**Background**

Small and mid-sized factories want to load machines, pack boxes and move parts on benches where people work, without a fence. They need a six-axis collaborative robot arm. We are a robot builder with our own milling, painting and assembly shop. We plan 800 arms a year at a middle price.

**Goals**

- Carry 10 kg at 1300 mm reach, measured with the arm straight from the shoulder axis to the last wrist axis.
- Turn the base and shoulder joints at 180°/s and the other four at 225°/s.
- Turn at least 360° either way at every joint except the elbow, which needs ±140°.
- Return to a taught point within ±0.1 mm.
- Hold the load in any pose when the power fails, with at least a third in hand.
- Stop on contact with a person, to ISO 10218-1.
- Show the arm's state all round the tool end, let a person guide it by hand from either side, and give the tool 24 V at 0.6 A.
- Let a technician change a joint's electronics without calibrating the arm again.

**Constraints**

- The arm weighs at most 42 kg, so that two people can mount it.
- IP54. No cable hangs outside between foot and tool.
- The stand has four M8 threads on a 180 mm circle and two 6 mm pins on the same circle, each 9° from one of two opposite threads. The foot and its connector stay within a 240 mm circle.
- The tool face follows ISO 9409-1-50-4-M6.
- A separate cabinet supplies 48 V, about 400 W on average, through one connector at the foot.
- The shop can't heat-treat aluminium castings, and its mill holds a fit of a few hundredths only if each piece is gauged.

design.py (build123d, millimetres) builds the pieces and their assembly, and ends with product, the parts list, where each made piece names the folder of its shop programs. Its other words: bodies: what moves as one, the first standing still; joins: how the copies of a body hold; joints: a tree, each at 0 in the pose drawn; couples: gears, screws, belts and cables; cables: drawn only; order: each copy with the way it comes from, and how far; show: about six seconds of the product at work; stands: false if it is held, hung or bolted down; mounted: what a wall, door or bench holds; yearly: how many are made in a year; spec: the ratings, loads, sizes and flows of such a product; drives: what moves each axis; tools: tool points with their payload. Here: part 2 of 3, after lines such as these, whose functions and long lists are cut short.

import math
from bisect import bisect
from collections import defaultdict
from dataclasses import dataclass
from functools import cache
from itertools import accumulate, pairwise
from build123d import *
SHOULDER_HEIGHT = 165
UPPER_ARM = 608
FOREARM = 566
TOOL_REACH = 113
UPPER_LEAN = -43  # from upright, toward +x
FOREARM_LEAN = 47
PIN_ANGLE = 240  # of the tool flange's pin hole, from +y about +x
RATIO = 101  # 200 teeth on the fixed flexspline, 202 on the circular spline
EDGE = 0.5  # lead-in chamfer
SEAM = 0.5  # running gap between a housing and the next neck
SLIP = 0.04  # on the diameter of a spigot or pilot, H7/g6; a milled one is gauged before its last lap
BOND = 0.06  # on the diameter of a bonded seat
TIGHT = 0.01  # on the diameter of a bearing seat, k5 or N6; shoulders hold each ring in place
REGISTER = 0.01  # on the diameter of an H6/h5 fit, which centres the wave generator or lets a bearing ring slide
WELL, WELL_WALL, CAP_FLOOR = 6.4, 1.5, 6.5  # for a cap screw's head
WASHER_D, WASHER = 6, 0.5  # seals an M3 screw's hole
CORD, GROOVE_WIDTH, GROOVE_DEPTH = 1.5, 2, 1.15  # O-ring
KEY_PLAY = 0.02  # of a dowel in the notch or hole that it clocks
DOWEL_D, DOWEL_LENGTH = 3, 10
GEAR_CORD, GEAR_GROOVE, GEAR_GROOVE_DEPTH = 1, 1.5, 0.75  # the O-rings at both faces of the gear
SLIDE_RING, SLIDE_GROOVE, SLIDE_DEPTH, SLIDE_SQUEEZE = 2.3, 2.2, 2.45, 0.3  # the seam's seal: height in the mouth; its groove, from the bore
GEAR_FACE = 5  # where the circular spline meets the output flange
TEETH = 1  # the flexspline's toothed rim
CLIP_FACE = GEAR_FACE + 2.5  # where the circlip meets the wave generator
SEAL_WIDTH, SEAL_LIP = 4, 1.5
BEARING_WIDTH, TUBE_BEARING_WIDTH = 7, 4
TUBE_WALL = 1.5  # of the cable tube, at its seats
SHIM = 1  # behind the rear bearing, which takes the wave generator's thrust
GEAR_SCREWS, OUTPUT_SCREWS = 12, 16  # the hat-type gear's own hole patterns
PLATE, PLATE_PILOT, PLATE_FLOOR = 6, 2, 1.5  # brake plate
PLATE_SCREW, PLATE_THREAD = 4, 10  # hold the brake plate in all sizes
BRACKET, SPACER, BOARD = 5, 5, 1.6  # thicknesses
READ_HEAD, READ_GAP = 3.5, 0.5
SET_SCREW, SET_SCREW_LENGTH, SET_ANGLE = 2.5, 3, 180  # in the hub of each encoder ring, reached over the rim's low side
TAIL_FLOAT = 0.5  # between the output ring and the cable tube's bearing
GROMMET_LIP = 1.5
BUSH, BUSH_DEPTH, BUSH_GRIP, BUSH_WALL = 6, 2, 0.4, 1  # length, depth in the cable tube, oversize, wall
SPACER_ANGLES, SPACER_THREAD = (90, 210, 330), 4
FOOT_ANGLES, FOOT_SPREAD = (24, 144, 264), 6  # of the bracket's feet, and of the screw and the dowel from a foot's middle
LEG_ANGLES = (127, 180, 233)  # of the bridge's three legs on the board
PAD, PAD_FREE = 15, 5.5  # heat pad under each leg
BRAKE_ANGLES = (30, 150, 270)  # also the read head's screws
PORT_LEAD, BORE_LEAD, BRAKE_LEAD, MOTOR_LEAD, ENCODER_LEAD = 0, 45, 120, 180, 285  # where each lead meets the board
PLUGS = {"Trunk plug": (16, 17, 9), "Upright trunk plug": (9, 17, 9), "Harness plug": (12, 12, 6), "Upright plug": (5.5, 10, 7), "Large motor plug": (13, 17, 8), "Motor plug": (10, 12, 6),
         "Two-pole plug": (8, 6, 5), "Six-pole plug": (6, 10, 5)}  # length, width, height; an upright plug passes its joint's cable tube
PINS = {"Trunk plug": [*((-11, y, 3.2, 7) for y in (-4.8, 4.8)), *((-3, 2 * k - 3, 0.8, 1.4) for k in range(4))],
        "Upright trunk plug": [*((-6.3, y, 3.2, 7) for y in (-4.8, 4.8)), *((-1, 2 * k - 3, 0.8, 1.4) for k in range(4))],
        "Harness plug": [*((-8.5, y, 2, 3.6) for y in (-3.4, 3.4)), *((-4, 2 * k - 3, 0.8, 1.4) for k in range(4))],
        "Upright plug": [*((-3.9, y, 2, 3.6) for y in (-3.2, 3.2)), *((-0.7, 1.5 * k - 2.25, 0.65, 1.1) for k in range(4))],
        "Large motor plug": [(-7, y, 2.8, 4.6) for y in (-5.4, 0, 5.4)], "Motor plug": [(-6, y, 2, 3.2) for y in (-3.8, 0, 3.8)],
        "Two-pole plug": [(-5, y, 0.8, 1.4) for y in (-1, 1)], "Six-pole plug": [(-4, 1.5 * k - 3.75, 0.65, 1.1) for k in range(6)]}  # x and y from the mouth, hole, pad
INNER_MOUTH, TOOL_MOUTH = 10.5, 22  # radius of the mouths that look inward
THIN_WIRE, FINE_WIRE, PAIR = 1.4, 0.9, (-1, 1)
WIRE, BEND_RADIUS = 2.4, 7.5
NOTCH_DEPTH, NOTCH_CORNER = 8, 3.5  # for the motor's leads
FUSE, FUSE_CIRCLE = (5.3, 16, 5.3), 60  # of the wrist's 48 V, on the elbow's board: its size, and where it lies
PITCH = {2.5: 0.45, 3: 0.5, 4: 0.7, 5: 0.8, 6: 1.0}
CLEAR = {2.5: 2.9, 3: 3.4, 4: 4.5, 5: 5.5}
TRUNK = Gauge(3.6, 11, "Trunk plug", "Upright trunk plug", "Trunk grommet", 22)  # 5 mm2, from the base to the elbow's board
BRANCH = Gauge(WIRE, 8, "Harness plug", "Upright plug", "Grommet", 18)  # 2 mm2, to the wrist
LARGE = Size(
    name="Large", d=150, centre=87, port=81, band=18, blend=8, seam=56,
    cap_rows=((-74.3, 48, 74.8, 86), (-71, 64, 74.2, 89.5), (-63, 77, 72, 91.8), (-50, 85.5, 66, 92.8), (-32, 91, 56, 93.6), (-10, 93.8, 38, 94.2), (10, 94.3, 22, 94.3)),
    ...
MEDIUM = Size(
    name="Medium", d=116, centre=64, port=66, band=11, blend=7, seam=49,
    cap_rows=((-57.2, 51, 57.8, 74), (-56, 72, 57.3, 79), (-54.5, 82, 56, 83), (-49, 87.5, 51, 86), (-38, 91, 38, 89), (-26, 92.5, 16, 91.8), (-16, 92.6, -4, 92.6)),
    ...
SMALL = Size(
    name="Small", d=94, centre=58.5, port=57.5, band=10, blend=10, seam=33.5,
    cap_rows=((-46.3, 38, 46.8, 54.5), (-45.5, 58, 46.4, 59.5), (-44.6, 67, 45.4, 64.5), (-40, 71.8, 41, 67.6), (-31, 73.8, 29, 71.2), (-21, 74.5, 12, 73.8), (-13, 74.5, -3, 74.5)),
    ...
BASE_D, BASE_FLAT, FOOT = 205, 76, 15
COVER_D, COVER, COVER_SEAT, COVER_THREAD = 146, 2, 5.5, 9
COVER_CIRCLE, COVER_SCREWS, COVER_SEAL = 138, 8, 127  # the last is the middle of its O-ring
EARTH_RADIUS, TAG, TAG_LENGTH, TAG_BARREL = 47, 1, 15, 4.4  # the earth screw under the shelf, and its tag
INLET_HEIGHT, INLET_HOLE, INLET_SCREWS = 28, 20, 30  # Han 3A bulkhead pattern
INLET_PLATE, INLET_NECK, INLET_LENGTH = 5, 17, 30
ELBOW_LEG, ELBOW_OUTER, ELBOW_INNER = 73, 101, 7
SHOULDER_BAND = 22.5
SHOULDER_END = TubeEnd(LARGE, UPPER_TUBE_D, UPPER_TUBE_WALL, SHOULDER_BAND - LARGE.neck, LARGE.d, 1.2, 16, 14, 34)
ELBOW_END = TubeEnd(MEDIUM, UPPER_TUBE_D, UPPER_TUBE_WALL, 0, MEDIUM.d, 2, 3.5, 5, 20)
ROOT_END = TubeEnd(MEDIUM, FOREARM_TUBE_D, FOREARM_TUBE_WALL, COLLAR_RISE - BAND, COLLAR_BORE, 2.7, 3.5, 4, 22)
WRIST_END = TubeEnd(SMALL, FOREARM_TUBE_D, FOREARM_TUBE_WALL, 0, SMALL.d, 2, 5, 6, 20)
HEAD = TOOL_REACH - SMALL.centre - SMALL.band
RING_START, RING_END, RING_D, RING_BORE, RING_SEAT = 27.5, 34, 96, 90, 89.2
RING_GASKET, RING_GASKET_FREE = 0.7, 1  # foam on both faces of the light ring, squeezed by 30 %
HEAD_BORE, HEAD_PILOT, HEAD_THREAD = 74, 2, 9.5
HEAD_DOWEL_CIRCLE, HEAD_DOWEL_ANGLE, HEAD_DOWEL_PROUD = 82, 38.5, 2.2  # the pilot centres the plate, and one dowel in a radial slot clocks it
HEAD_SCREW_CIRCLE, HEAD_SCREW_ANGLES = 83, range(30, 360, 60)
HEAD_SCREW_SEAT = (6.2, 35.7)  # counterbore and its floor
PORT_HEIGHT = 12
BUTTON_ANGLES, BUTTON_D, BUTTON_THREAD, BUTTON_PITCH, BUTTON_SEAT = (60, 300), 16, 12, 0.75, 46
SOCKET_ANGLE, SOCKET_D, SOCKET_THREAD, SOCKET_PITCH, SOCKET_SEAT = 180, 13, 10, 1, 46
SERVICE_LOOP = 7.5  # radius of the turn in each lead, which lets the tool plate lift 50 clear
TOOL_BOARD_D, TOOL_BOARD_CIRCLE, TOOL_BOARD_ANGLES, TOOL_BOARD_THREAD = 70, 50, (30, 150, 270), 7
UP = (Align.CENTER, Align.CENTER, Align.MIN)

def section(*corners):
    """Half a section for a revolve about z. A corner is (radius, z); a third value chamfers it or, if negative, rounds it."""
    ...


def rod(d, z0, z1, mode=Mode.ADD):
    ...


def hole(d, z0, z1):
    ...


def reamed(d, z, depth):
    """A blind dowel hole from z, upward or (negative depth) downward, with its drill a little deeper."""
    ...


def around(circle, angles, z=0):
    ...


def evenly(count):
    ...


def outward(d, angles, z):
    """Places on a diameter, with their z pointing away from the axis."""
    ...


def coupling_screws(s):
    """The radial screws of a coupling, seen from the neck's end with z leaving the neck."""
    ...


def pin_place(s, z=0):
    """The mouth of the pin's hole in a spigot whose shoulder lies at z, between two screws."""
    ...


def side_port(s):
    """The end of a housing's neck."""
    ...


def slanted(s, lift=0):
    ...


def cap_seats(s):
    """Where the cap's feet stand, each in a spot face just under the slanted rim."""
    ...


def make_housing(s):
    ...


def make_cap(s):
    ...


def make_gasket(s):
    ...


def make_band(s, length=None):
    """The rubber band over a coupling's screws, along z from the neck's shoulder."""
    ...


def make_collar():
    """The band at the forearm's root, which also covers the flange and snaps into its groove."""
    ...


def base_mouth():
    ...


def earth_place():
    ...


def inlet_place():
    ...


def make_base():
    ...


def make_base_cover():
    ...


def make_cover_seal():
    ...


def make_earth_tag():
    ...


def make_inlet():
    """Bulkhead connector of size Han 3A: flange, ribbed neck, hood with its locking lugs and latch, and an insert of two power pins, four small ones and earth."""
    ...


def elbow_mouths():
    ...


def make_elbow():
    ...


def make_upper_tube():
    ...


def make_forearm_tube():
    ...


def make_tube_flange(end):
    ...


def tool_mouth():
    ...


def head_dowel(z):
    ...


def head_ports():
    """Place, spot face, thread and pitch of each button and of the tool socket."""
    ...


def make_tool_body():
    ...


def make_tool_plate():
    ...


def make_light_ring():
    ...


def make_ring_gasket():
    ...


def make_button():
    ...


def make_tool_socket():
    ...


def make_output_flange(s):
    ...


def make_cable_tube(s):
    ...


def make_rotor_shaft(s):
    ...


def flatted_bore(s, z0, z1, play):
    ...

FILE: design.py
def brake_plate_section(s):
    pilot, bearing, ears = (s.stator_d + BOND - REGISTER) / 2, (s.bearing_d + REGISTER) / 2, s.chamber_d / 2 - 0.5
    return section((bearing, s.rear_bearing, EDGE), (bearing + 2.5, s.rear_bearing), (bearing + 2.5, s.plate_seat - PLATE_PILOT), (pilot, s.plate_seat - PLATE_PILOT, EDGE), (pilot, s.plate_seat),
                   (ears, s.plate_seat), (ears, s.plate_top), (bearing - 2.5, s.plate_top), (bearing - 2.5, s.plate_top - PLATE_FLOOR), (bearing, s.plate_top - PLATE_FLOOR))


def brake_plate_outline(s):
    """A disc with an ear for each screw."""
    with BuildSketch() as outline:
        Circle(s.stator_d / 2 + 0.3)
        with Locations(*around(s.plate_circle, s.ear_angles)):
            Rectangle(s.d / 4, s.ear)
        Circle(s.chamber_d / 2 - 0.5, mode=Mode.INTERSECT)
        fillet(outline.vertices().filter_by(lambda v: abs(math.hypot(v.X, v.Y) - s.stator_d / 2 - 0.3) < 0.01 and abs(v.Y) > 0.01), 5.5)
    return outline.sketch


def foot_screws(s, z=0):
    return around(s.foot_circle, [angle - FOOT_SPREAD for angle in FOOT_ANGLES], z)


def foot_dowels(s, z=0):
    return around(s.foot_circle, [angle + FOOT_SPREAD for angle in FOOT_ANGLES[:2]], z)


@cache
def make_brake_plate(s):
    with BuildPart() as plate:
        revolve(brake_plate_section(s), Axis.Z)
        with BuildSketch(Plane.XY.offset(s.plate_seat)):
            Circle(s.r)
            add(brake_plate_outline(s), mode=Mode.SUBTRACT)
        extrude(amount=PLATE, mode=Mode.SUBTRACT)
        with BuildSketch(Plane.XY.offset(s.plate_top)):
            with Locations(*around(s.stator_d, [MOTOR_LEAD])):
                RectangleRounded(2 * NOTCH_DEPTH, s.notch, NOTCH_CORNER)
        extrude(amount=-PLATE - PLATE_PILOT, mode=Mode.SUBTRACT)
        with Locations(*around(s.plate_circle, s.ear_angles)):
            hole(CLEAR[PLATE_SCREW], s.plate_seat, s.plate_top)
        with Locations(*around(s.brake_circle, BRAKE_ANGLES), *foot_screws(s)):
            hole(3, s.plate_seat - PLATE_PILOT, s.plate_top)
        with Locations(*foot_dowels(s)):
            reamed(DOWEL_D - TIGHT, s.plate_top, -DOWEL_LENGTH / 2)
    return plate.part


def bracket_section(s):
    seat, skirt, top = (s.tube_bearing_d - TIGHT) / 2, s.foot_circle - s.board_d / 2, s.bracket + BRACKET
    return section((seat, s.bracket, 0.3), (skirt, s.bracket), (skirt, s.plate_top, 0.3), (s.board_d / 2, s.plate_top, 0.3), (s.board_d / 2, top, EDGE),
                   (seat - 1, top), (seat - 1, s.bracket + TUBE_BEARING_WIDTH), (seat, s.bracket + TUBE_BEARING_WIDTH))


@cache
def make_bracket(s):
    """A deck for the read head, the cable tube's bearing and the board. Its three feet, two of them dowelled, lead the bridge's heat down to the brake plate and the housing."""
    top = s.bracket + BRACKET
    with BuildPart() as bracket:
        revolve(bracket_section(s), Axis.Z)
        with BuildSketch(Plane.XY.offset(s.plate_top)):
            Circle(s.r)
            with Locations(*around(s.foot_circle, FOOT_ANGLES)):
                Rectangle(s.d / 4, s.foot, mode=Mode.SUBTRACT)
        extrude(amount=s.bracket - s.plate_top, mode=Mode.SUBTRACT)
        with Locations(*foot_screws(s)):
            hole(CLEAR[3], s.plate_top, top)
        with Locations(*foot_dowels(s)):
            reamed(DOWEL_D + KEY_PLAY, s.plate_top, DOWEL_LENGTH / 2 + 1)
        with Locations(*around(s.spacer_circle, SPACER_ANGLES)):
            hole(3, s.bracket, top)
        with Locations(*around(s.head_circle, BRAKE_ANGLES)):
            hole(2.5, s.bracket, top)
    return bracket.part


def make_board(d, circle, angles, plugs, bore=0):
    with BuildPart() as board:
        rod(d, 0, BOARD)
        with Locations(*around(circle, angles)):
            hole(3.2, 0, BOARD)
        if bore:
            hole(bore, 0, BOARD)
        for kind, mouth in plugs.values():
            for x, y, drill, _ in PINS[kind]:
                with Locations(mouth * Pos(x, y)):
                    hole(drill, 0, -BOARD)
    return board.part


@cache
def make_drive_board(s):
    return make_board(s.board_d, s.spacer_circle, SPACER_ANGLES, drive_plugs(s), s.bore_gauge.board_bore)


def make_tool_board():
    return make_board(TOOL_BOARD_D, TOOL_BOARD_CIRCLE, tuple(-angle for angle in TOOL_BOARD_ANGLES), tool_plugs())


def mouth_in(r, angle):
    return around(2 * r, [angle], BOARD)[0] * Rot(0, 0, 180)


def drive_plugs(s):
    """The plugs of a drive board, each with the place of its front, which looks along +x."""
    edge = lambda angle, r=s.board_d / 2 - 2.5: around(2 * r, [angle], BOARD)[0]
    bore, port = s.bore_gauge, s.port_gauge
    return {"bore": (bore.upright, mouth_in(2 * bore.bend - PLUGS[bore.upright][0] / 2, BORE_LEAD)), "port": (port.plug, edge(PORT_LEAD, min(s.board_d / 2 - 2.5, s.riser - port.bend))), "motor": (s.motor_plug, edge(MOTOR_LEAD, s.motor_mouth)),
            "brake": ("Two-pole plug", edge(BRAKE_LEAD)), "encoder": ("Six-pole plug", edge(ENCODER_LEAD))}


def tool_plugs():
    return {"bore": ("Harness plug", mouth_in(INNER_MOUTH, 0)), "button 1": ("Two-pole plug", mouth_in(TOOL_MOUTH, -BUTTON_ANGLES[0])),
            "button 2": ("Two-pole plug", mouth_in(TOOL_MOUTH, -BUTTON_ANGLES[1])), "socket": ("Six-pole plug", mouth_in(TOOL_MOUTH, -SOCKET_ANGLE))}


# ---- Bought parts, to their catalogue sizes
def race(s):
    """The crossed rollers' track: its radius, height and half width."""
    return (s.spline_circle + s.gear_circle) / 4, s.spline_end + 0.5 + s.roller_width / 2, s.screw / 2


@cache
def make_flexspline(s):
    r, rim, top = s.flex_d / 2, s.gear_rings[1] / 2 - 1.5, s.gear_seat
    with BuildPart() as spline:
        revolve(section((r, GEAR_FACE + 0.5), (r + TEETH, GEAR_FACE + 0.5), (r + TEETH, s.spline_end), (r + 0.7, s.spline_end + 1), (r + 0.7, top - 1.2), (rim, top - 1.2), (rim, s.roller_end),
                        (s.gear_d / 2 - 0.1, s.roller_end), (s.gear_d / 2 - 0.1, top, EDGE), (rim, top), (rim, top - 0.5), (r, top - 0.5)), Axis.Z)
        with Locations(*around(s.gear_circle, evenly(GEAR_SCREWS))):
            hole(CLEAR[s.screw], s.roller_end, top)
    return spline.part


@cache
def make_circular_spline(s):
    teeth = s.flex_d / 2 + TEETH + 0.1
    with BuildPart() as spline:
        revolve(section((teeth, GEAR_FACE), (s.spline_d / 2, GEAR_FACE, 0.4), (s.spline_d / 2, s.spline_end), (teeth, s.spline_end)), Axis.Z)
        with Locations(*around(s.spline_circle, evenly(OUTPUT_SCREWS))):
            hole(CLEAR[s.screw], GEAR_FACE, s.spline_end)
    return spline.part


@cache
def make_wave_generator(s):
    r, low, balls = s.flex_d / 2 - 0.1, GEAR_FACE + 0.5, 0.09 * s.flex_d
    with BuildPart() as cam:
        revolve(section((0, CLIP_FACE), (r - 2 - balls, CLIP_FACE), (r - 2 - balls, low), (r - 1 - balls, low), (r - 1 - balls, low + 1), (r - 1, low + 1), (r - 1, low), (r, low), (r, s.spline_end), (r - 1, s.spline_end), (r - 1, s.spline_end - 1),
                        (r - 1 - balls, s.spline_end - 1), (r - 1 - balls, s.spline_end), (s.drive_d / 2 + 3, s.spline_end), (s.drive_d / 2 + 3, s.cam_end), (0, s.cam_end)), Axis.Z)
        flatted_bore(s, low, s.cam_end, REGISTER)
    return cam.part


@cache
def make_outer_race(s):
    r, z, v = race(s)
    with BuildPart() as ring:
        revolve(section((r + 0.05, s.spline_end + 1), (s.gear_d / 2, s.spline_end + 1, 0.3), (s.gear_d / 2, s.roller_end), (r + 0.05, s.roller_end),
                        (r + 0.05, z + v), (r + 0.05 + v, z), (r + 0.05, z - v)), Axis.Z)
        with Locations(*around(s.gear_circle, evenly(GEAR_SCREWS))):
            hole(CLEAR[s.screw], s.spline_end, s.roller_end)
    return ring.part


@cache
def make_inner_race(s):
    r, z, v = race(s)
    with BuildPart() as ring:
        revolve(section((s.flex_d / 2 + 2, s.spline_end), (r, s.spline_end), (r, z - v), (r + v, z), (r, z + v), (r, s.roller_end - 1), (s.flex_d / 2 + 2, s.roller_end - 1)), Axis.Z)
        with Locations(*around(s.spline_circle, evenly(OUTPUT_SCREWS))):
            hole(s.screw, s.spline_end, s.spline_end + 2.5 * s.screw)
    return ring.part


@cache
def make_stator(s):
    """The stack, with the heads of its eighteen coils at both ends."""
    inner, outer = s.rotor_d / 2 + 2.5, s.stator_d / 2 - 3
    with BuildPart() as stator:
        rod(s.stator_d, s.stator_seat, s.stator_seat + s.stack)
        with BuildSketch(Plane.XY.offset(s.stator_seat - s.winding)):
            with PolarLocations((inner + outer) / 2 - 0.2, 18):
                Rectangle(outer - inner - 0.4, 0.32 * inner)
        extrude(amount=s.stack + 2 * s.winding)
        hole(s.rotor_d + 1.2, s.stator_seat, s.stator_seat + s.stack)
    return stator.part


@cache
def make_rotor(s):
    """A steel ring with twenty magnets."""
    with BuildPart() as rotor:
        rod(s.rotor_d, s.stator_seat, s.stator_seat + s.stack)
        hole(s.rotor_seat_d + BOND, s.stator_seat, s.stator_seat + s.stack)
        with Locations(*around(s.rotor_d, evenly(20), s.stator_seat)):
            Box(4, 1, s.stack, align=UP, mode=Mode.SUBTRACT)
    return rotor.part


@cache
def make_brake(s):
    bore, slot, low = s.drive_d / 2 + 4, s.brake_circle / 2 - 3, s.plate_top
    with BuildPart() as brake:
        revolve(section((bore, low), (s.brake_d / 2, low, 0.3), (s.brake_d / 2, low + s.brake_height, EDGE), (bore, low + s.brake_height), (bore, low + 5.2), (slot, low + 5.2), (slot, low + 2), (bore, low + 2)), Axis.Z)
        with Locations(*around(s.brake_circle, BRAKE_ANGLES)):
            hole(CLEAR[3], low, low + s.brake_height)
    return brake.part


@cache
def make_brake_disc(s):
    with BuildPart() as disc:
        rod(s.drive_d + 7, s.hub_start, s.hub_end)
        rod(s.brake_circle - 7, s.plate_top + 2.2, s.plate_top + 5)
        flatted_bore(s, s.hub_start, s.hub_end, SLIP)
    return disc.part


def set_screw_places(s):
    """The heads of the set screws in the motor ring and in the output ring."""
    return [outward(d + 2 * SET_SCREW_LENGTH, [SET_ANGLE], z)[0] for d, z in ((s.nose_d, (s.hub_end + s.shaft_end) / 2), (s.tube_d - REGISTER, (s.ring_top + s.bracket - TAIL_FLOAT) / 2))]


@cache
def make_motor_ring(s):
    r = s.nose_d / 2
    with BuildPart() as ring:
        revolve(section((r + REGISTER / 2, s.hub_end), (r + 10, s.hub_end), (r + 10, s.ring_top), (r + 5, s.ring_top), (r + 5, s.shaft_end), (r + REGISTER / 2, s.shaft_end)), Axis.Z)
        with Locations(set_screw_places(s)[0]):
            hole(SET_SCREW, -SET_SCREW_LENGTH - 1, 8)
    return ring.part


@cache
def make_output_ring(s):
    r, low, high = s.tube_d / 2, s.shaft_end + 0.5, s.bracket - TAIL_FLOAT
    with BuildPart() as ring:
        revolve(section((r, low), (s.nose_d / 2 + 4, low), (s.nose_d / 2 + 4, s.ring_top), (r + SET_SCREW_LENGTH, s.ring_top), (r + SET_SCREW_LENGTH, high), (r, high)), Axis.Z)
        with Locations(set_screw_places(s)[1]):
            hole(SET_SCREW, -SET_SCREW_LENGTH - 1, 1)
    return ring.part


@cache
def make_read_head(s):
    with BuildPart() as head:
        rod(s.head_circle + 6, s.bracket - READ_HEAD, s.bracket)
        hole(s.tube_d + 2 * SET_SCREW_LENGTH + 1.6, s.bracket - READ_HEAD, s.bracket)
        with Locations(*around(s.head_circle, BRAKE_ANGLES)):
            hole(CLEAR[2.5], s.bracket - READ_HEAD, s.bracket)
    return head.part


@cache
def make_bearing_ring(bore, outside, width, outer):
    r, z, ball = (bore + 0.45 * (outside - bore)) / 2 + 0.05 * outer, width / 2, (outside - bore) / 8
    track = [(r, 0), (r, z - ball), (r + ball, z), (r, z + ball), (r, width)]
    corners = [*track, *(((outside if outer else bore) / 2, end, 0.3) for end in (width, 0))]
    with BuildPart() as ring:
        revolve(section(*corners), Axis.Z)
    return ring.part


def make_rotor_bearing(s, outer):
    return make_bearing_ring(s.journal_d, s.bearing_d, BEARING_WIDTH, outer)


def make_tube_bearing(s, outer):
    return make_bearing_ring(s.tube_d, s.tube_bearing_d, TUBE_BEARING_WIDTH, outer)


@cache
def make_lip_seal(shaft, bore):
    """Its lip is drawn 0.1 into the shaft and its back 0.1 into the bore; its open side looks along +z."""
    r, out = shaft / 2, bore / 2 + 0.1
    with BuildPart() as seal:
        revolve(section((r + 0.5, 0), (out, 0, 0.3), (out, SEAL_WIDTH), (out - 0.9, SEAL_WIDTH), (out - 0.9, 1.2), (r + 1.2, 1.2), (r + 0.8, 3.4), (r - 0.1, 3), (r - 0.1, 2.4)), Axis.Z)
    return seal.part


@cache
def make_o_ring(s):
    with BuildPart() as ring:
        Torus((s.tip_d + CORD) / 2 - GROOVE_DEPTH, CORD / 2)
    return ring.part


@cache
def make_gear_ring(d):
    with BuildPart() as ring:
        Torus(d / 2, GEAR_CORD / 2)
    return ring.part


@cache
def make_seam_seal(s):
    floor, lip, half = s.mouth_d / 2 - SLIDE_DEPTH, s.mouth_d / 2 + SLIDE_SQUEEZE, SLIDE_GROOVE / 2 - 0.2
    with BuildPart() as seal:
        revolve(section((floor, -half, 0.5), (lip, -half, 0.6), (lip, half, 0.6), (floor, half, 0.5)), Axis.Z)
    return seal.part


@cache
def make_shim(s):
    with BuildPart() as shim:
        rod(s.bearing_d - 0.2, 0, SHIM)
        hole(s.bearing_d - 5, 0, SHIM)
    return shim.part


@cache
def make_heat_pad():
    with BuildPart() as pad:
        Box(PAD, PAD, PAD_FREE, align=UP)
    return pad.part


@cache
def make_fuse():
    with BuildPart() as fuse:
        Box(*FUSE, align=UP)
    return fuse.part


@cache
def make_washer():
    with BuildPart() as washer:
        rod(WASHER_D, 0, WASHER)
        hole(3.2, 0, WASHER)
    return washer.part


@cache
def make_grommet(gauge):
    """Its slot grips the three leads side by side, and is drawn as they stretch it."""
    lip, waist, low, high = gauge.grommet_d / 2, gauge.board_bore / 2, -GROMMET_LIP, BOARD + GROMMET_LIP
    with BuildPart() as grommet:
        revolve(section((0, low), (lip, low, -1), (lip, 0), (waist, 0), (waist, BOARD), (lip, BOARD), (lip, high, -1), (0, high)), Axis.Z)
        with BuildSketch(Plane.XY.offset(low)):
            SlotCenterToCenter(2 * gauge.pitch, gauge.wire, rotation=90)
        extrude(amount=high - low, mode=Mode.SUBTRACT)
    return grommet.part


def bush_d(s):
    return s.tube_d - 2 * TUBE_WALL


@cache
def make_bush(s):
    """Keeps the leads off the tube's edge, and lets them turn."""
    r, bore = (bush_d(s) + BUSH_GRIP) / 2, bush_d(s) / 2 - BUSH_WALL
    with BuildPart() as bush:
        revolve(section((bore, 0, -0.5), (r, 0, EDGE), (r, BUSH, EDGE), (bore, BUSH, -0.5)), Axis.Z)
    return bush.part


@cache
def make_circlip(s):
    groove, thickness = s.clip
    with BuildPart() as clip:
        with BuildSketch():
            with Locations((0, -0.5)):
                Circle(groove / 2 + 2.6)
            with Locations((3.2, groove / 2 + 1.9), (-3.2, groove / 2 + 1.9)):
                Circle(2.2)
                Circle(0.8, mode=Mode.SUBTRACT)
            Circle(groove / 2, mode=Mode.SUBTRACT)
            Rectangle(2.4, groove, align=(Align.CENTER, Align.MIN), mode=Mode.SUBTRACT)
        extrude(amount=-thickness)
    return clip.part


@cache
def make_spacer():
    with BuildPart() as spacer:
        with BuildSketch():
            RegularPolygon(2.5, 6, major_radius=False, rotation=30)
        extrude(amount=SPACER)
        rod(3, -BRACKET, 0)
        hole(3, SPACER - SPACER_THREAD, SPACER)
    return spacer.part


@cache
def make_dowel(d, length):
    with BuildPart() as dowel:
        revolve(section((0, 0), (d / 2, 0, d / 10), (d / 2, length, d / 10), (0, length)), Axis.Z)
    return dowel.part


@cache
def make_plug(kind):
    """A bevel along one edge is the key."""
    length, width, height = PLUGS[kind]
    with BuildPart() as plug:
        Box(length, width, height, align=(Align.MAX, Align.CENTER, Align.MIN))
        chamfer(plug.edges().filter_by(Axis.X).group_by(Axis.Z)[-1].sort_by(Axis.Y)[0], 1.2)
        with Locations((-length / 3, 0, height)):
            Box(length / 2, 2.5, 0.7, align=UP)
        for x, y, drill, _ in PINS[kind]:
            with Locations((x, y)):
                rod(drill - 0.2, -BOARD - 1, 0)
    return plug.part


@cache
def make_screw(standard, d, length):
    key = {2.5: 2, 3: 2.5, 4: 3, 5: 4}[d] if standard == "ISO4762" else 1.3 if standard == "ISO4026" else {2.5: 1.5, 3: 2, 4: 2.5, 5: 3}[d]
    shank = [(0, -length), (d / 2, -length, 0.12 * d)]
    if standard == "ISO4762":
        r, top = {3: 5.5, 4: 7, 5: 8.5}[d] / 2, d
        head = [(d / 2, 0), (r, 0), (r, top, 0.1 * d)]
    elif standard == "ISO7380":
        r, top = 0.95 * d, 0.55 * d
        head = [(d / 2, 0), (r, 0), (r, 0.25), (0.87 * d, 0.22 * d), (0.39 * d, top)]
    elif standard == "ISO4026":
        top, head = 0, [(d / 2, 0)]
    else:
        top, head = 0, [(d / 2, -0.62 * d), (1.12 * d, 0)]
    with BuildPart() as screw:
        revolve(section(*shank, *head, (0, top)), Axis.Z)
        with BuildSketch(Plane.XY.offset(top)):
            RegularPolygon(key / 2, 6, major_radius=False)
        extrude(amount=-0.4 * d, mode=Mode.SUBTRACT)
    return screw.part


# ---- Where the links stand
def frame(origin, z, x):
    return Plane(origin, x_dir=x, z_dir=z).location


def joint_frame(s, centre, cap, port):
    return frame(centre - cap * s.centre, cap, port)


X, Y, Z = Vector(1, 0, 0), Vector(0, 1, 0), Vector(0, 0, 1)
UPPER_WAY, FOREARM_WAY = Z.rotate(Axis.Y, UPPER_LEAN), Z.rotate(Axis.Y, FOREARM_LEAN)
P1 = Z * SHOULDER_HEIGHT
P2 = P1 + Y * LARGE.offset
P3 = P2 + UPPER_WAY * UPPER_ARM
BEND = P3 - Y * (MEDIUM.centre + MEDIUM.band + ELBOW_LEG)
P4 = BEND + FOREARM_WAY * FOREARM
P5 = P4 + Y * SMALL.offset
P6 = P5 + Z * SMALL.offset
J1 = joint_frame(LARGE, P1, Z, Y)
J2 = joint_frame(LARGE, P2, Y, UPPER_WAY)
J3 = joint_frame(MEDIUM, P3, Y, -UPPER_WAY)
J4 = joint_frame(SMALL, P4, -Y, -FOREARM_WAY)
J5 = joint_frame(SMALL, P5, -Z, -Y)
J6 = joint_frame(SMALL, P6, -X, -Z)
ELBOW = frame(BEND, Y, FOREARM_WAY)
TOOL = frame(P6 + X * (TOOL_REACH - HEAD), X, Y.rotate(Axis.X, PIN_ANGLE))


# ---- Every copy: its place, its body, how it is held and when it goes in
places, bodies, joins, joints, couples, drives, cables = defaultdict(list), defaultdict(list), [], [], [], [], []
FLIP = Rot(180, 0, 0)
LINKS = ["base", "shoulder", "upper arm", "forearm", "wrist 1", "wrist 2", "tool"]
bodies.update({link: [] for link in LINKS})


def fit(piece, body, *where):
    """Adds copies of a piece to a body, and gives their names."""
    names = [f"{piece}-{len(places[piece]) + k + 1}" for k in range(len(where))]
    places[piece] += where
    bodies[body] += names
    return names


def xyz(vector):
    return [round(v, 4) + 0.0 for v in vector]


def along(place, way=Z):
    return (place * Pos(way)).position - place.position


def put(names, place=None, travel=40):
    """A step of the order: the copies come from the +z side of the place."""
    return {"put": names} if place is None else {"put": names, "from": xyz(along(place)), "travel": travel}


def screws(piece, body, where, travel=45):
    return put(fit(piece, body, *where), where[0], travel)


def sealed_screws(piece, washer, body, seats, travel=45):
    return [screws(washer, body, seats, travel), screws(piece, body, [seat * Pos(0, 0, WASHER) for seat in seats], travel)]


def stretched(names):
    """A ring or band that is stretched over its seat; "opened" is the nearest word"""
    return {"put": names, "in_place": "opened"}


def fit_o_ring(s, body, mouth):
    return stretched(fit(f"{s.name} O-ring", body, mouth * Pos(0, 0, 1.5 + GROOVE_WIDTH / 2 - s.spigot)))


def dowels(piece, body, where, seat):
    """Pressed into the seat, along the z of their places."""
    step = screws(piece, body, where, 20)
    joins.extend([name, seat, "press"] for name in step["put"])
    return step


def fit_pin(s, body, mouth, spigot):
    return dowels("Large dowel" if s is LARGE else "Dowel", body, [mouth * pin_place(s) * Pos(0, 0, -s.pin_depth)], spigot)


def couple(s, body, mouth, band=None):
    """The steps that close a coupling: its screws one by one, then the band over them."""
    steps = [screws(f"{s.name} coupling screw", body, [mouth * place], 20) for place in coupling_screws(s)]
    return steps + [stretched(fit(band or f"{s.name} band", body, mouth * Pos(0, 0, -s.neck)))]


def fit_plugs(plugs, body, place, board):
    names = [fit(kind, body, place * mouth)[0] for kind, mouth in plugs.values()]
    joins.extend([name, board, "solder"] for name in names)
    return put(names, place, 15)


def run(body, place, *points):
    """Points of a cable as (x, y, z) and direction, in the coordinates of the place."""
    return [(body, (place * Pos(point)).position, along(place, Vector(way).normalized())) for point, way in points]


def back(points):
    return [(body, point, -way) for body, point, way in reversed(points)]


def cable(d, colour, points):
    cables.append({"d": d, "finish": f"{colour} rubber", "through": [[body, xyz(point), xyz(way)] for body, point, way in points]})

class Joint:
    """One joint: its housing lies on the body `case`, its output in the neck `mouth` of the body `out`."""

    def __init__(self, name, s, at, case, out, mouth, limits):
        self.name, self.s, self.at, self.case, self.out, self.mouth = name, s, at, case, out, mouth
        self.output = mouth * Pos(0, 0, SEAM)
        rotor, down, lift = f"{name} rotor", at * FLIP, lambda z: at * Pos(0, 0, z)
        one = lambda piece, body, place=at: fit(f"{s.name} {piece}", body, place)[0]
        ring = lambda circle, angles, z, place=at, turn=Location(): [place * p * turn for p in around(circle, angles, z)]

        housing, stator, magnets, shaft = one("housing", case), one("stator", case), one("rotor", rotor), one("rotor shaft", rotor)
        web_seal = one("web seal", case, lift(s.gear_seat + SEAL_LIP + SEAL_WIDTH) * FLIP)
        front, rear = ([one("bearing inner ring", rotor, lift(z)), one("bearing outer ring", case, lift(z))] for z in (s.front_bearing, s.rear_bearing))
        shim, plate = one("bearing shim", case, lift(s.rear_bearing + BEARING_WIDTH)), one("brake plate", case)
        brake = [one("brake", case), one("brake disc", rotor)]
        flexspline, cam = one("flexspline", case), one("wave generator", rotor)
        gear = [flexspline, cam, one("outer race", case), one("inner race", out, self.output), one("circular spline", out, self.output)]
        clip = one("circlip", rotor, lift(CLIP_FACE))
        flange, tube, nose_seal = one("output flange", out, self.output), one("cable tube", out, self.output), one("nose seal", out, self.output * Pos(0, 0, -SEAL_WIDTH / 2))
        motor_ring, output_ring, head, bracket = one("motor ring", rotor), one("output ring", out), one("read head", case), one("encoder bracket", case)
        tail = [one("tube bearing inner ring", out, lift(s.bracket)), one("tube bearing outer ring", case, lift(s.bracket))]
        board, gasket = one("drive board", case, lift(s.board)), one("cap gasket", case, at * slanted(s).location)
        bush = one("cable bush", out, self.output * Pos(0, 0, s.flange_floor + BUSH_DEPTH))
        grommet = fit(s.bore_gauge.grommet, case, lift(s.board) * Rot(0, 0, BORE_LEAD))
        pads = [] if s is SMALL else fit("Heat pad", case, *ring(s.leg_circle, LEG_ANGLES, s.bracket + BRACKET))  # a small bridge loses only about 1 W
        joins.extend([pad, bracket, "glue"] for pad in pads)
        fuses = fit("Fuse", case, *ring(FUSE_CIRCLE, [BORE_LEAD], s.board + BOARD)) if s is MEDIUM else []  # where the trunk ends and the thinner pair starts
        joins.extend([fuse, board, "solder"] for fuse in fuses)
        joins.extend([[stator, housing, "glue"], [magnets, shaft, "glue"], [cam, shaft, "glue"], [tube, flange, "glue"], [gasket, housing, "glue"],
                      [front[0], shaft, "press"], [rear[0], shaft, "press"], [tail[1], bracket, "press"],
                      [web_seal, housing, "press"], [nose_seal, flange, "press"], [bush, tube, "press"], [clip, shaft, "snap"]])

        # The wave generator's flats are bedded in a demountable retaining compound, so that they don't knock as the motor reverses.
        # The rotor is lowered on a mandrel through its bore, which keeps the magnets off the stator; both outer rings slide into their seats.
        self.group = {"group": name, "steps": [
            put([housing]), put([web_seal], at, s.d), put([stator], at, s.d),
            {"group": rotor, "steps": [put([shaft]), put([magnets], at, s.d), put(front, down, s.d), put(rear, at, s.d)]}, put([f"@{rotor}"], at, 1.5 * s.d),
            {"group": f"{name} plate", "steps": [put([plate]), dowels("Dowel", case, [at * p for p in foot_dowels(s, s.plate_top - DOWEL_LENGTH / 2)], plate)]},
            put([shim], at, s.r), put([f"@{name} plate"], at, s.r), screws(f"{s.name} plate screw", case, ring(s.plate_circle, s.ear_angles, s.plate_top), s.r),
            put(brake, at, s.r), screws(f"{s.name} brake screw", case, ring(s.brake_circle, BRAKE_ANGLES, s.plate_top + s.brake_height), s.r),
            put([one("flexspline O-ring", case, lift(s.gear_seat + GEAR_GROOVE_DEPTH - GEAR_CORD / 2))], down, s.r),
            put(gear, down, s.r), screws(f"{s.name} gear screw", case, ring(s.gear_circle, evenly(GEAR_SCREWS), s.spline_end + 1, turn=FLIP), s.r), put([clip], down, 15),
            {"group": f"{name} output", "steps": [put([flange]), put([tube], at, 20), put([nose_seal], at, 1.5 * s.d), fit_pin(s, out, mouth, flange), fit_o_ring(s, out, mouth),
                                                   stretched([one("seam seal", out, self.output * Pos(0, 0, SLIDE_RING))]),
                                                   put([one("spline O-ring", out, self.output * Pos(0, 0, GEAR_FACE - GEAR_GROOVE_DEPTH + GEAR_CORD / 2))], at, 1.5 * s.d)]},
            put([f"@{name} output"], down, 1.3 * s.d),
            screws(f"{s.name} output screw", out, ring(s.spline_circle, evenly(OUTPUT_SCREWS), s.flange_floor, self.output, FLIP)),
            put([motor_ring], at), screws("Ring set screw", rotor, [at * set_screw_places(s)[0]], 15), put([output_ring], at), screws("Ring set screw", out, [at * set_screw_places(s)[1]], 15),
            {"group": f"{name} encoder", "steps": [put([bracket]), put(tail, down, 10), put([head], down, 10), screws("Read head screw", case, ring(s.head_circle, BRAKE_ANGLES, s.bracket - READ_HEAD, turn=FLIP), 10)]},
            put([f"@{name} encoder"], at, s.r), screws(f"{s.name} bracket screw", case, [at * p for p in foot_screws(s, s.bracket + BRACKET)], s.r),
            *[put([pad], at) for pad in pads], screws("Board spacer", case, ring(s.spacer_circle, SPACER_ANGLES, s.bracket + BRACKET)),
            {"group": f"{name} board", "steps": [put([board]), fit_plugs(drive_plugs(s), case, lift(s.board), board), *[put([fuse], at, 15) for fuse in fuses]]}, put([f"@{name} board"], at),
            screws("Board screw", case, ring(s.spacer_circle, SPACER_ANGLES, s.board + BOARD)), put([bush], down, 25)]}
        self.closing = [put(grommet, at, 15), put([gasket], at, s.r), put([one("cap", case)], at, s.r),
                        *sealed_screws("Cap screw", "Cap washer", case, [at * seat * Pos(0, 0, CAP_FLOOR) for seat in cap_seats(s)], s.d)]

        parent, child = sorted((case, out), key=LINKS.index)
        axis = along(at) * (1 if sum(along(at)) > 0 else -1)
        joints.extend([{"name": name, "type": "hinge", "on": parent, "moves": child, "at": xyz(lift(race(s)[1]).position), "axis": xyz(axis), "range": limits},
                       {"name": rotor, "type": "hinge", "on": case, "moves": rotor, "at": xyz(lift(s.web_top).position), "axis": xyz(axis)}])
        couples.append({"follows": rotor, "drive": name, "ratio": RATIO if child == out else -RATIO, "between": [cam, gear[-1] if child == out else flexspline], "unit": True})
        drives.append({"joint": name, "by": [stator, magnets], **dict(zip(("rated", "peak", "speed"), s.rating)), "brake": True})
        self.wire_up()

    def climb(self, plug, r, y=0, radius=BEND_RADIUS):
        """The last bend of a lead that rises r from the axis, round the board's edge and into its plug."""
        kind, place = drive_plugs(self.s)[plug]
        z, mouth, bend = self.s.board + BOARD + PLUGS[kind][2] / 2, math.hypot(place.position.X, place.position.Y), r - radius
        return [((r, y, z - radius), Z), *([((bend, y, z), -X)] if bend > mouth + 0.5 else []), ((mouth, y, z), -X)]

    def wire_up(self):
        s, turned = self.s, lambda angle: self.at * Rot(0, 0, angle)
        r, coil = s.board_d / 2 + 5, s.stator_d / 2 - 4.5
        pitch, radius = s.lead + 0.3, max(BEND_RADIUS, 3.1 * s.lead)
        wide = s.motor_mouth + radius
        for y, colour in zip((-pitch, 0, pitch), ("yellow", "green", "blue")):
            cable(s.lead, colour, run(self.case, turned(MOTOR_LEAD), ((coil, y, s.plate_seat - 2.5), Z), ((coil, y, s.plate_top + 1), Z), ((wide, y, s.bracket - 4), Z), *self.climb("motor", wide, y, radius)))
        z = s.plate_top + s.brake_height - 4
        for y in PAIR:
            cable(THIN_WIRE, "brown", run(self.case, turned(BRAKE_LEAD), ((s.brake_d / 2, y, z), X), ((r - BEND_RADIUS, y, z), X), ((r, y, z + BEND_RADIUS), Z), *self.climb("brake", r, y)))
        z = s.bracket - READ_HEAD / 2
        cable(2, "grey", run(self.case, turned(ENCODER_LEAD), ((s.head_circle / 2 + 3, 0, z), X), ((r - BEND_RADIUS, 0, z), X), *self.climb("encoder", r)))

    def bore_way(self, y):
        """Loose through the bush and up the cable tube, gripped in the grommet, and over into the upright plug."""
        s, loop = self.s, self.s.bore_gauge.bend
        top = s.board + BOARD + PLUGS[s.bore_gauge.upright][2]
        return (run(self.out, self.output, ((0, y, s.flange_floor + BUSH_DEPTH + BUSH), Z))
                + run(self.case, self.at * Rot(0, 0, BORE_LEAD), ((0, y, s.board - GROMMET_LIP), Z), ((0, y, top), Z), ((loop, y, top + loop), X), ((2 * loop, y, top), -Z)))

    def port_way(self, y):
        """From the outer plug down beside the brake, through the window and on to the side port's axis."""
        s, bend = self.s, self.s.port_gauge.bend
        outside, window, sweep = s.r + s.port_gauge.wire / 2 + 2.1, s.centre + s.window, bend + 2
        rising = [((outside + bend, y, s.centre), -X), ((outside, y, s.centre + bend), Z), ((outside, y, window - sweep), Z), ((s.riser, y, window + sweep), Z), *self.climb("port", s.riser, y, bend)]
        return back(run(self.case, self.at, *rising))


def tube_group(name, body, piece, *ends):
    """A tube with a flange at each end; ends are (piece, its sizes, the neck that takes it). The TIG seams run all round, in 5356 filler, and are dressed flush."""
    (first, sizes, start), (second, other, finish) = ends
    tube, = fit(piece, body, start * Pos(0, 0, sizes.length))
    flanges = fit(first, body, start) + fit(second, body, finish)
    joins.extend([flange, tube, "weld"] for flange in flanges)
    return {"group": name, "steps": [put([tube]), put(flanges[:1], start * FLIP), put(flanges[1:], finish * FLIP),
                                     fit_pin(sizes.size, body, start, flanges[0]), fit_pin(other.size, body, finish, flanges[1]), fit_o_ring(sizes.size, body, start), fit_o_ring(other.size, body, finish)]}


def turn(angle, travel=360):
    return [-travel - angle, travel - angle]


ELBOW_IN, ELBOW_OUT = (ELBOW * mouth for mouth in elbow_mouths())
SHOULDER_OUT, UPPER_OUT, FOREARM_OUT = J2 * side_port(LARGE), J3 * side_port(MEDIUM), J4 * side_port(SMALL)
TOOL_BOARD = TOOL * Pos(0, 0, RING_END - HEAD_PILOT - SPACER) * FLIP

order = [put(fit("Base", "base", Location())), put(fit("Base connector", "base", inlet_place()), inlet_place()),
         screws("Connector screw", "base", [inlet_place() * Pos(way * INLET_SCREWS / 2, 0, INLET_PLATE) for way in (-1, 1)]),
         put(fit("Earth tag", "base", earth_place()), FLIP, 60), screws("Earth screw", "base", [earth_place() * Pos(0, 0, TAG)], 60),
         put(fit("Cover O-ring", "base", Pos(0, 0, COVER_SEAT + GROOVE_DEPTH - CORD / 2)), FLIP), put(fit("Base cover", "base", Pos(0, 0, COVER_SEAT - COVER)), FLIP),
         screws("Cover screw", "base", [p * FLIP for p in around(COVER_CIRCLE, evenly(COVER_SCREWS), COVER_SEAT - COVER)])]
ring_gaskets = fit("Ring gasket", "tool", TOOL * Pos(0, 0, RING_START - RING_GASKET_FREE), TOOL * Pos(0, 0, RING_END))
joins += [[gasket, "Light ring-1", "glue"] for gasket in ring_gaskets]
arm = j1, j2, j3, j4, j5, j6 = (
    Joint("J1", LARGE, J1, "shoulder", "base", base_mouth(), turn(0)),
    Joint("J2", LARGE, J2, "upper arm", "shoulder", J1 * side_port(LARGE), turn(UPPER_LEAN)),
    Joint("J3", MEDIUM, J3, "upper arm", "forearm", ELBOW_IN, turn(FOREARM_LEAN - UPPER_LEAN, 160)),
    Joint("J4", SMALL, J4, "forearm", "wrist 1", J5 * side_port(SMALL), turn(-FOREARM_LEAN)),
    Joint("J5", SMALL, J5, "wrist 1", "wrist 2", J6 * side_port(SMALL), turn(-90)),
    Joint("J6", SMALL, J6, "wrist 2", "tool", TOOL * tool_mouth(), turn(PIN_ANGLE - 90)))
order += [
    j1.group, put(["@J1"], j1.mouth), *couple(LARGE, "base", j1.mouth),
    j2.group, put(["@J2"], j2.mouth), *couple(LARGE, "shoulder", j2.mouth),
    tube_group("upper tube", "upper arm", "Upper tube", ("Shoulder flange", SHOULDER_END, SHOULDER_OUT), ("Elbow flange", ELBOW_END, UPPER_OUT)),
    put(["@upper tube"], SHOULDER_OUT), *couple(LARGE, "upper arm", SHOULDER_OUT, "Shoulder band"),
    j3.group, put(["@J3"], UPPER_OUT * FLIP), *couple(MEDIUM, "upper arm", UPPER_OUT),
    put(fit("Elbow", "forearm", ELBOW), ELBOW_IN * FLIP), *couple(MEDIUM, "forearm", ELBOW_IN),
    tube_group("forearm tube", "forearm", "Forearm tube", ("Root flange", ROOT_END, ELBOW_OUT), ("Wrist flange", WRIST_END, FOREARM_OUT)),
    put(["@forearm tube"], ELBOW_OUT), *couple(MEDIUM, "forearm", ELBOW_OUT, "Elbow collar"),
    j4.group, put(["@J4"], FOREARM_OUT * FLIP), *couple(SMALL, "forearm", FOREARM_OUT),
    j5.group, put(["@J5"], j4.mouth * FLIP), *couple(SMALL, "wrist 1", j4.mouth),
    j6.group, put(["@J6"], j5.mouth * FLIP), *couple(SMALL, "wrist 2", j5.mouth),
    {"group": "tool body", "steps": [put(fit("Tool body", "tool", TOOL)),
                                     dowels("Dowel", "tool", [TOOL * head_dowel(RING_END + HEAD_DOWEL_PROUD - DOWEL_LENGTH)], "Tool body-1")]},
    put(["@tool body"], TOOL), *couple(SMALL, "tool", j6.mouth),
    *[screws(piece, "tool", [TOOL * port[0]], 25) for piece, port in zip(("Button", "Button", "Tool socket"), head_ports())],
    {"group": "light ring", "steps": [put(fit("Light ring", "tool", TOOL * Pos(0, 0, RING_START))), put(ring_gaskets[:1], TOOL * FLIP, 10), put(ring_gaskets[1:], TOOL, 10)]}, put(["@light ring"], TOOL),
    {"group": "tool board", "steps": [put(fit("Tool board", "tool", TOOL_BOARD)), fit_plugs(tool_plugs(), "tool", TOOL_BOARD, "Tool board-1")]},
    {"group": "tool plate", "steps": [put(fit("Tool plate", "tool", TOOL)), screws("Board spacer", "tool", [TOOL * p * FLIP for p in around(TOOL_BOARD_CIRCLE, TOOL_BOARD_ANGLES, RING_END - HEAD_PILOT)]),
                                      put(["@tool board"], TOOL_BOARD), screws("Tool board screw", "tool", [TOOL * p * FLIP for p in around(TOOL_BOARD_CIRCLE, TOOL_BOARD_ANGLES, RING_END - HEAD_PILOT - SPACER - BOARD)])]},
    put(["@tool plate"], TOOL), *sealed_screws("Tool plate screw", "Tool plate washer", "tool", [TOOL * p for p in around(HEAD_SCREW_CIRCLE, HEAD_SCREW_ANGLES, HEAD_SCREW_SEAT[1])]),
    *[step for joint in arm for step in joint.closing]]

# The harness runs in seven sections from the base connector to the tool board: the motors' 48 V (red), 0 V (black), and a four-core lead (violet) of the CAN pair, the logic rail and the safety rail.
# All are fine-stranded torsion wire in TPE. A section comes crimped and tested: a plug passes the cable tube or the window before the coupling closes, and the slit bush and grommet follow.
# A joint's twist spreads from its grommet to the plug at the section's other end: over 190 mm at the least.
TOOL_PLUGS = RING_END - HEAD_PILOT - SPACER - BOARD
for side, colour in zip((-1, 0, 1), ("red", "violet", "black")):
    y = side * TRUNK.pitch
    inlet = run("base", Location(), ((y, 8 - BASE_FLAT, INLET_HEIGHT), Y), ((y, -14, INLET_HEIGHT), Y), ((y, 0, INLET_HEIGHT + 14), Z))
    for way in (inlet + j1.bore_way(-y), j1.port_way(y) + j2.bore_way(-y), j2.port_way(y) + back(j3.port_way(y))):
        cable(TRUNK.wire if side else WIRE, colour, way)
    y = side * BRANCH.pitch
    bend = run("forearm", ELBOW, ((0, -y, 45), -Z), ((45, -y, 0), X), ((FOREARM / 2, 0, y), X))  # the leads lie half a turn round each other in the forearm tube
    for way in (back(j3.bore_way(-y)) + bend + back(j4.port_way(y)), back(j4.bore_way(-y)) + back(j5.port_way(y)), back(j5.bore_way(-y)) + back(j6.port_way(y))):
        cable(WIRE, colour, way)
    if colour != "red":  # the motors' rail ends at the last drive
        r, low, high, wide = SERVICE_LOOP, SERVICE_LOOP - 1, TOOL_PLUGS - 3, SERVICE_LOOP + y
        turn_round = [((r, y, low), X), ((r + wide, -r, low), -Y), ((0, -2 * r - wide, low), -X), ((-r - wide, -r, low), Y), ((-r, y, high - 2 * r), X)]
        cable(WIRE, colour, back(j6.bore_way(-y)) + run("tool", TOOL, ((0, y, low - r), Z), *turn_round, ((0, y, high - r), Z), ((r, y, high), X), ((INNER_MOUTH, y, high), X)))
for angle, start, d, leads in (*((angle, BUTTON_SEAT - 16, THIN_WIRE, PAIR) for angle in BUTTON_ANGLES), (SOCKET_ANGLE, SOCKET_SEAT - 14, FINE_WIRE, [k - 2.5 for k in range(6)])):
    r, x, low, high, rise = SERVICE_LOOP, TOOL_MOUTH - 5, PORT_HEIGHT, TOOL_PLUGS - 2.5, 0.5
    for y in leads:
        turn_round = [((x, y, low), -X), ((x - r + y, r, low + rise), Y), ((x, 2 * r - y, low + 2 * rise), X), ((x + r - y, r, low + 3 * rise), -Y), ((x, y, low + 4 * rise), -X)]
        half = (high - low - 4 * rise) / 2
        cable(d, "white", run("tool", TOOL * Rot(0, 0, angle), ((start, y, low), -X), *turn_round, ((x - half, y, high - half), Z), ((x, y, high), X), ((TOOL_MOUTH, y, high), X)))
cable(WIRE, "green", run("base", earth_place(), ((TAG_LENGTH, 0, TAG_BARREL / 2), X))
      + run("base", Location(), ((24, -38, 40), -X), ((0, 18 - BASE_FLAT, INLET_HEIGHT + 5), -Y), ((0, 8 - BASE_FLAT, INLET_HEIGHT + 5), -Y)))


# ---- The pieces
WHITE, SATIN, DARK = "#d9dce8 paint", "anodised aluminium", "#45403f anodised aluminium"


def made(name, material, finish):
    return {name: {"folder": name.lower().replace(" ", "_"), "material": material, "finish": finish}}


def bought(what, material, finish, grams=None, **more):
    return {"bought": what, "material": material, "finish": finish, **({"grams": round(grams, 1)} if grams else {}), **more}


def thread(male, d, start, end, pitch=None):
    return {"male": male, "d": d, "pitch": pitch or PITCH[d], "from": xyz(start), "to": xyz(end)}


def joint_screws(s):
    coupling, gear, output = s.screw_lengths
    return {f"{s.name} coupling screw": ("ISO10642", s.neck_screw, coupling), f"{s.name} gear screw": ("ISO4762", s.screw, gear), f"{s.name} output screw": ("ISO4762", s.screw, output),
            f"{s.name} plate screw": ("ISO4762", PLATE_SCREW, 14), f"{s.name} brake screw": ("ISO4762", 3, s.brake_height + 6),
            f"{s.name} bracket screw": ("ISO4762", 3, s.brake_height + 21)}


# The earth screw goes in bare. The cap screws have a dry nylon patch, since threadlocker crazes PC-ABS, and take 0.17 N m: 280 N, or 15 MPa under the washer.
SCREWS = {"Cap screw": ("ISO4762", 3, 12), "Earth screw": ("ISO4762", 4, 6), "Board screw": ("ISO7380", 3, 5), "Read head screw": ("ISO7380", 2.5, 8), "Connector screw": ("ISO7380", 3, 10), "Cover screw": ("ISO7380", 3, 10),
          "Ring set screw": ("ISO4026", SET_SCREW, SET_SCREW_LENGTH), "Tool board screw": ("ISO7380", 3, 5), "Tool plate screw": ("ISO7380", 3, 10), **joint_screws(LARGE), **joint_screws(MEDIUM), **joint_screws(SMALL)}
BEARINGS = {15: 6702, 20: 6704, 25: 6705}, {25: 6805, 30: 6806, 40: 6808}


def joint_pieces(s):
    gear = f"strain wave reducer size {s.gear}, ratio 100, hollow hat type with sealed crossed roller bearing"
    motor, brake = f"frameless servo motor {s.stator_d} x {s.stack}, {s.motor}", f"spring-applied disc brake, {s.brake}"
    encoder = f"dual magnetic ring encoder 5 V, 17 and 20 bit absolute, multi-turn by a Wiegand counter, hubs bored {s.nose_d} and {s.tube_d}"
    bearing = f"ball bearing {BEARINGS[1][s.journal_d]}-2Z {s.journal_d} x {s.bearing_d} x {BEARING_WIDTH}"
    tail = f"ball bearing {BEARINGS[0][s.tube_d]}-2Z {s.tube_d} x {s.tube_bearing_d} x {TUBE_BEARING_WIDTH}"
    gear_grams, motor_grams, brake_grams = s.grams
    race_threads = [thread(False, s.screw, p.position, p.position + Z * 2.5 * s.screw) for p in around(s.spline_circle, evenly(OUTPUT_SCREWS), s.spline_end)]
    hub_threads = [[thread(False, SET_SCREW, (p * Pos(0, 0, out)).position, (p * Pos(0, 0, -SET_SCREW_LENGTH)).position)] for p, out in zip(set_screw_places(s), (7, 0))]
    parts = {
        "flexspline": bought(gear, "alloy steel 42CrMo4", "steel", gear_grams[0]), "circular spline": bought(gear, "ductile iron", "steel", gear_grams[1]),
        "wave generator": bought(gear, "bearing steel 100Cr6", "steel", gear_grams[2]), "outer race": bought(gear, "bearing steel 100Cr6", "blackened steel", gear_grams[3]),
        "inner race": bought(gear, "bearing steel 100Cr6", "steel", gear_grams[4], threads=race_threads),
        "stator": bought(motor, "mild steel S235", "copper", motor_grams[0]), "rotor": bought(motor, "mild steel S235", "nickel", motor_grams[1]),
        "brake": bought(brake, "mild steel S235", "zinc steel", brake_grams[0]), "brake disc": bought(brake, "mild steel S235", "blackened steel", brake_grams[1]),
        "motor ring": bought(encoder, "stainless steel 430", "blackened steel", 1.1 * s.nose_d, threads=hub_threads[0]),
        "output ring": bought(encoder, "stainless steel 430", "blackened steel", 0.6 * s.nose_d, threads=hub_threads[1]),
        "read head": bought(encoder, "FR4", "green plastic", 0.4 * s.nose_d),
        "bearing inner ring": bought(bearing, "bearing steel 100Cr6", "steel", 0.36 * s.journal_d), "bearing outer ring": bought(bearing, "bearing steel 100Cr6", "steel", 0.5 * s.journal_d),
        "tube bearing inner ring": bought(tail, "bearing steel 100Cr6", "steel", 0.11 * s.tube_d), "tube bearing outer ring": bought(tail, "bearing steel 100Cr6", "steel", 0.16 * s.tube_d),
        "web seal": bought(f"lip seal G {s.journal_d} x {s.seal_d} x {SEAL_WIDTH} NBR", "rubber NBR", "black rubber", 0.08 * s.journal_d),
        "nose seal": bought(f"lip seal G {s.nose_d} x {s.nose_seal_d} x {SEAL_WIDTH} NBR", "rubber NBR", "black rubber", 0.09 * s.nose_d),
        "O-ring": bought(f"O-ring {s.port_d - 4} x {CORD} NBR", "rubber NBR", "black rubber"),
        **{f"{face} O-ring": bought(f"O-ring {d - GEAR_CORD} x {GEAR_CORD} NBR", "rubber NBR", "black rubber") for face, d in zip(("spline", "flexspline"), s.gear_rings)},
        "seam seal": bought(f"outward rotary seal, PTFE slide ring on NBR, for a bore of {s.mouth_d} and a groove {SLIDE_GROOVE} wide", "rubber NBR", "black rubber"),
        "bearing shim": bought(f"laminated peel shim for bearing bore {s.bearing_d}, 1.3 in layers of 0.025", "stainless steel 304", "stainless steel"),
        "cable bush": bought(f"slit cable guide bush {bush_d(s):g} x {bush_d(s) - 2 * BUSH_WALL:g} x {BUSH}", "rubber NBR", "black rubber"),
        "circlip": bought(f"circlip DIN 471 {s.drive_d} x {s.clip[1]}", "spring steel", "blackened steel", flexible=True)}
    pieces = {f"{s.name} {name}": entry for name, entry in parts.items()}
    for name, material, finish in (("housing", "aluminium A356", WHITE), ("cap", "PC-ABS", "#d9dce8 plastic"), ("cap gasket", "foam", "dark grey rubber"), ("band", "silicone", "#d9dce8 plastic"),
                                   ("output flange", "aluminium 6061-T6", "aluminium"), ("rotor shaft", "alloy steel 42CrMo4", "steel"), ("cable tube", "stainless steel 304", "stainless steel"),
                                   ("brake plate", "aluminium 6061-T6", "aluminium"), ("encoder bracket", "aluminium 6061-T6", "aluminium"), ("drive board", "FR4", "green plastic")):
        pieces |= made(f"{s.name} {name}", material, finish)
    return pieces


pieces = {
    **made("Base", "aluminium A356", WHITE), **made("Base cover", "aluminium 5052-H32", "aluminium"), **made("Elbow", "aluminium A356", WHITE),
    **made("Upper tube", "aluminium 6063-T6", SATIN), **made("Forearm tube", "aluminium 6063-T6", SATIN),
    **made("Shoulder flange", "aluminium 6061-T6", SATIN), **made("Elbow flange", "aluminium 6061-T6", SATIN),
    **made("Root flange", "aluminium 6061-T6", SATIN), **made("Wrist flange", "aluminium 6061-T6", SATIN),
    **made("Shoulder band", "silicone", "#d9dce8 plastic"), **made("Elbow collar", "silicone", "#d9dce8 plastic"),
    **made("Tool body", "aluminium 6061-T6", DARK), **made("Tool plate", "aluminium 6061-T6", DARK), **made("Light ring", "PC", "#14d8e0 plastic"),
    **made("Ring gasket", "foam", "dark grey rubber"), **made("Tool board", "FR4", "green plastic"),
    **joint_pieces(LARGE), **joint_pieces(MEDIUM), **joint_pieces(SMALL),
    "Base connector": bought("bulkhead connector size Han 3A with its gasket, 2 poles of 48 V 40 A (80 A peak), 4 of 5 A and earth, IP65", "zinc", "#c9c9d3 paint", 55),
    "Button": bought("sealed push button M12 x 0.75, 24 V, IP67", "PA6", "#e2e2e4 plastic", 5, threads=[thread(True, BUTTON_THREAD, (0, 0, 0), (0, 0, -11), BUTTON_PITCH)]),
    "Tool socket": bought("M8 socket in an M10 x 1 panel thread, 6 poles, 30 V 1.5 A, IP67", "brass C360", "nickel", 8, threads=[thread(True, SOCKET_THREAD, (0, 0, 0), (0, 0, -10), SOCKET_PITCH)]),
    "Earth tag": bought("serrated ring terminal M4 for 2.5 mm2", "copper", "nickel"),
    "Cover O-ring": bought(f"O-ring {COVER_SEAL - 2} x {CORD} NBR", "rubber NBR", "black rubber"),
    "Cap washer": bought(f"nylon sealing washer 3.2 x {WASHER_D} x {WASHER}", "PA6", "white plastic"),
    "Tool plate washer": bought(f"soft aluminium sealing washer 3.2 x {WASHER_D} x {WASHER}", "aluminium 1050-H14", "aluminium"),
    "Heat pad": bought(f"soft self-adhesive thermal gap pad {PAD} x {PAD} x {PAD_FREE}, 5 W/mK", "silicone", "grey rubber", 4),
    **{g.grommet: bought(f"slit grommet for a hole of {g.board_bore} in a panel of {BOARD}, for three leads", "rubber NBR", "black rubber") for g in (TRUNK, BRANCH)},
    "Trunk plug": bought("keyed plug in its board socket, 2 poles of 40 A (80 A peak) and 4 of 3 A", "PA6", "yellow plastic", 8),
    "Upright trunk plug": bought("keyed plug in its upright board socket, 2 poles of 40 A (80 A peak) and 4 of 3 A", "PA6", "yellow plastic", 6),
    "Harness plug": bought("keyed plug in its board socket, 2 poles of 15 A (30 A peak) and 4 of 3 A", "PA6", "yellow plastic", 3),
    "Upright plug": bought("keyed plug in its upright board socket, 2 poles of 15 A (30 A peak) and 4 of 2 A", "PA6", "yellow plastic", 3),
    "Large motor plug": bought("keyed plug in its board socket, 3 poles of 30 A (60 A peak)", "PA6", "yellow plastic", 6),
    "Motor plug": bought("keyed plug in its board socket, 3 poles of 15 A (30 A peak)", "PA6", "yellow plastic", 3),
    "Two-pole plug": bought("keyed plug in its board socket, 2 poles, pitch 2, 2 A", "PA6", "white plastic", 0.4),
    "Six-pole plug": bought("keyed plug in its board socket, 6 poles, pitch 1.5, 1 A", "PA6", "white plastic", 0.5),
    "Fuse": bought(f"surface-mount fuse {FUSE[1]} x {FUSE[0]}, 15 A slow, 125 V DC", "FR4", "white plastic", 1),
    "Board spacer": bought(f"hexagon spacer M3 x {SPACER}, male and female", "brass C360", "brass",
                           threads=[thread(True, 3, (0, 0, 0), (0, 0, -BRACKET)), thread(False, 3, (0, 0, SPACER), (0, 0, SPACER - SPACER_THREAD))]),
    "Dowel": {"bought": f"ISO2338 {DOWEL_D}x{DOWEL_LENGTH}"}, "Large dowel": {"bought": "ISO2338 {}x{}".format(*LARGE.pin)},
    **{name: {"bought": f"{standard} M{d}x{length}"} for name, (standard, d, length) in SCREWS.items()}}

if __name__ == "__main__":
    assembly = Compound(children=[
        *[at * make_base() for at in places["Base"]],  # Base
        *[at * make_base_cover() for at in places["Base cover"]],  # Base cover
        *[at * make_cover_seal() for at in places["Cover O-ring"]],  # Cover O-ring
        *[at * make_inlet() for at in places["Base connector"]],  # Base connector
        *[at * make_earth_tag() for at in places["Earth tag"]],  # Earth tag
        *[at * make_upper_tube() for at in places["Upper tube"]],  # Upper tube
        *[at * make_tube_flange(SHOULDER_END) for at in places["Shoulder flange"]],  # Shoulder flange
        *[at * make_tube_flange(ELBOW_END) for at in places["Elbow flange"]],  # Elbow flange
        *[at * make_band(LARGE, SHOULDER_BAND) for at in places["Shoulder band"]],  # Shoulder band
        *[at * make_elbow() for at in places["Elbow"]],  # Elbow
        *[at * make_collar() for at in places["Elbow collar"]],  # Elbow collar
        *[at * make_forearm_tube() for at in places["Forearm tube"]],  # Forearm tube
        *[at * make_tube_flange(ROOT_END) for at in places["Root flange"]],  # Root flange
        *[at * make_tube_flange(WRIST_END) for at in places["Wrist flange"]],  # Wrist flange
        *[at * make_tool_body() for at in places["Tool body"]],  # Tool body
        *[at * make_tool_plate() for at in places["Tool plate"]],  # Tool plate
        *[at * make_light_ring() for at in places["Light ring"]],  # Light ring
        *[at * make_ring_gasket() for at in places["Ring gasket"]],  # Ring gasket
        *[at * make_tool_board() for at in places["Tool board"]],  # Tool board
        *[at * make_button() for at in places["Button"]],  # Button
        *[at * make_tool_socket() for at in places["Tool socket"]],  # Tool socket
        *[at * make_housing(LARGE) for at in places["Large housing"]],  # Large housing
        *[at * make_cap(LARGE) for at in places["Large cap"]],  # Large cap
        *[at * make_gasket(LARGE) for at in places["Large cap gasket"]],  # Large cap gasket
        *[at * make_band(LARGE) for at in places["Large band"]],  # Large band
        *[at * make_output_flange(LARGE) for at in places["Large output flange"]],  # Large output flange
        *[at * make_cable_tube(LARGE) for at in places["Large cable tube"]],  # Large cable tube
        *[at * make_rotor_shaft(LARGE) for at in places["Large rotor shaft"]],  # Large rotor shaft
        *[at * make_brake_plate(LARGE) for at in places["Large brake plate"]],  # Large brake plate
        *[at * make_bracket(LARGE) for at in places["Large encoder bracket"]],  # Large encoder bracket
        *[at * make_drive_board(LARGE) for at in places["Large drive board"]],  # Large drive board
        *[at * make_flexspline(LARGE) for at in places["Large flexspline"]],  # Large flexspline
        *[at * make_circular_spline(LARGE) for at in places["Large circular spline"]],  # Large circular spline
        *[at * make_wave_generator(LARGE) for at in places["Large wave generator"]],  # Large wave generator
        *[at * make_outer_race(LARGE) for at in places["Large outer race"]],  # Large outer race
        *[at * make_inner_race(LARGE) for at in places["Large inner race"]],  # Large inner race
        *[at * make_stator(LARGE) for at in places["Large stator"]],  # Large stator
        *[at * make_rotor(LARGE) for at in places["Large rotor"]],  # Large rotor
        *[at * make_brake(LARGE) for at in places["Large brake"]],  # Large brake
        *[at * make_brake_disc(LARGE) for at in places["Large brake disc"]],  # Large brake disc
        *[at * make_motor_ring(LARGE) for at in places["Large motor ring"]],  # Large motor ring
        *[at * make_output_ring(LARGE) for at in places["Large output ring"]],  # Large output ring
        *[at * make_read_head(LARGE) for at in places["Large read head"]],  # Large read head
        *[at * make_rotor_bearing(LARGE, False) for at in places["Large bearing inner ring"]],  # Large bearing inner ring
        *[at * make_rotor_bearing(LARGE, True) for at in places["Large bearing outer ring"]],  # Large bearing outer ring
        *[at * make_tube_bearing(LARGE, False) for at in places["Large tube bearing inner ring"]],  # Large tube bearing inner ring
        *[at * make_tube_bearing(LARGE, True) for at in places["Large tube bearing outer ring"]],  # Large tube bearing outer ring
        *[at * make_lip_seal(LARGE.journal_d, LARGE.seal_d) for at in places["Large web seal"]],  # Large web seal
        *[at * make_lip_seal(LARGE.nose_d, LARGE.nose_seal_d) for at in places["Large nose seal"]],  # Large nose seal
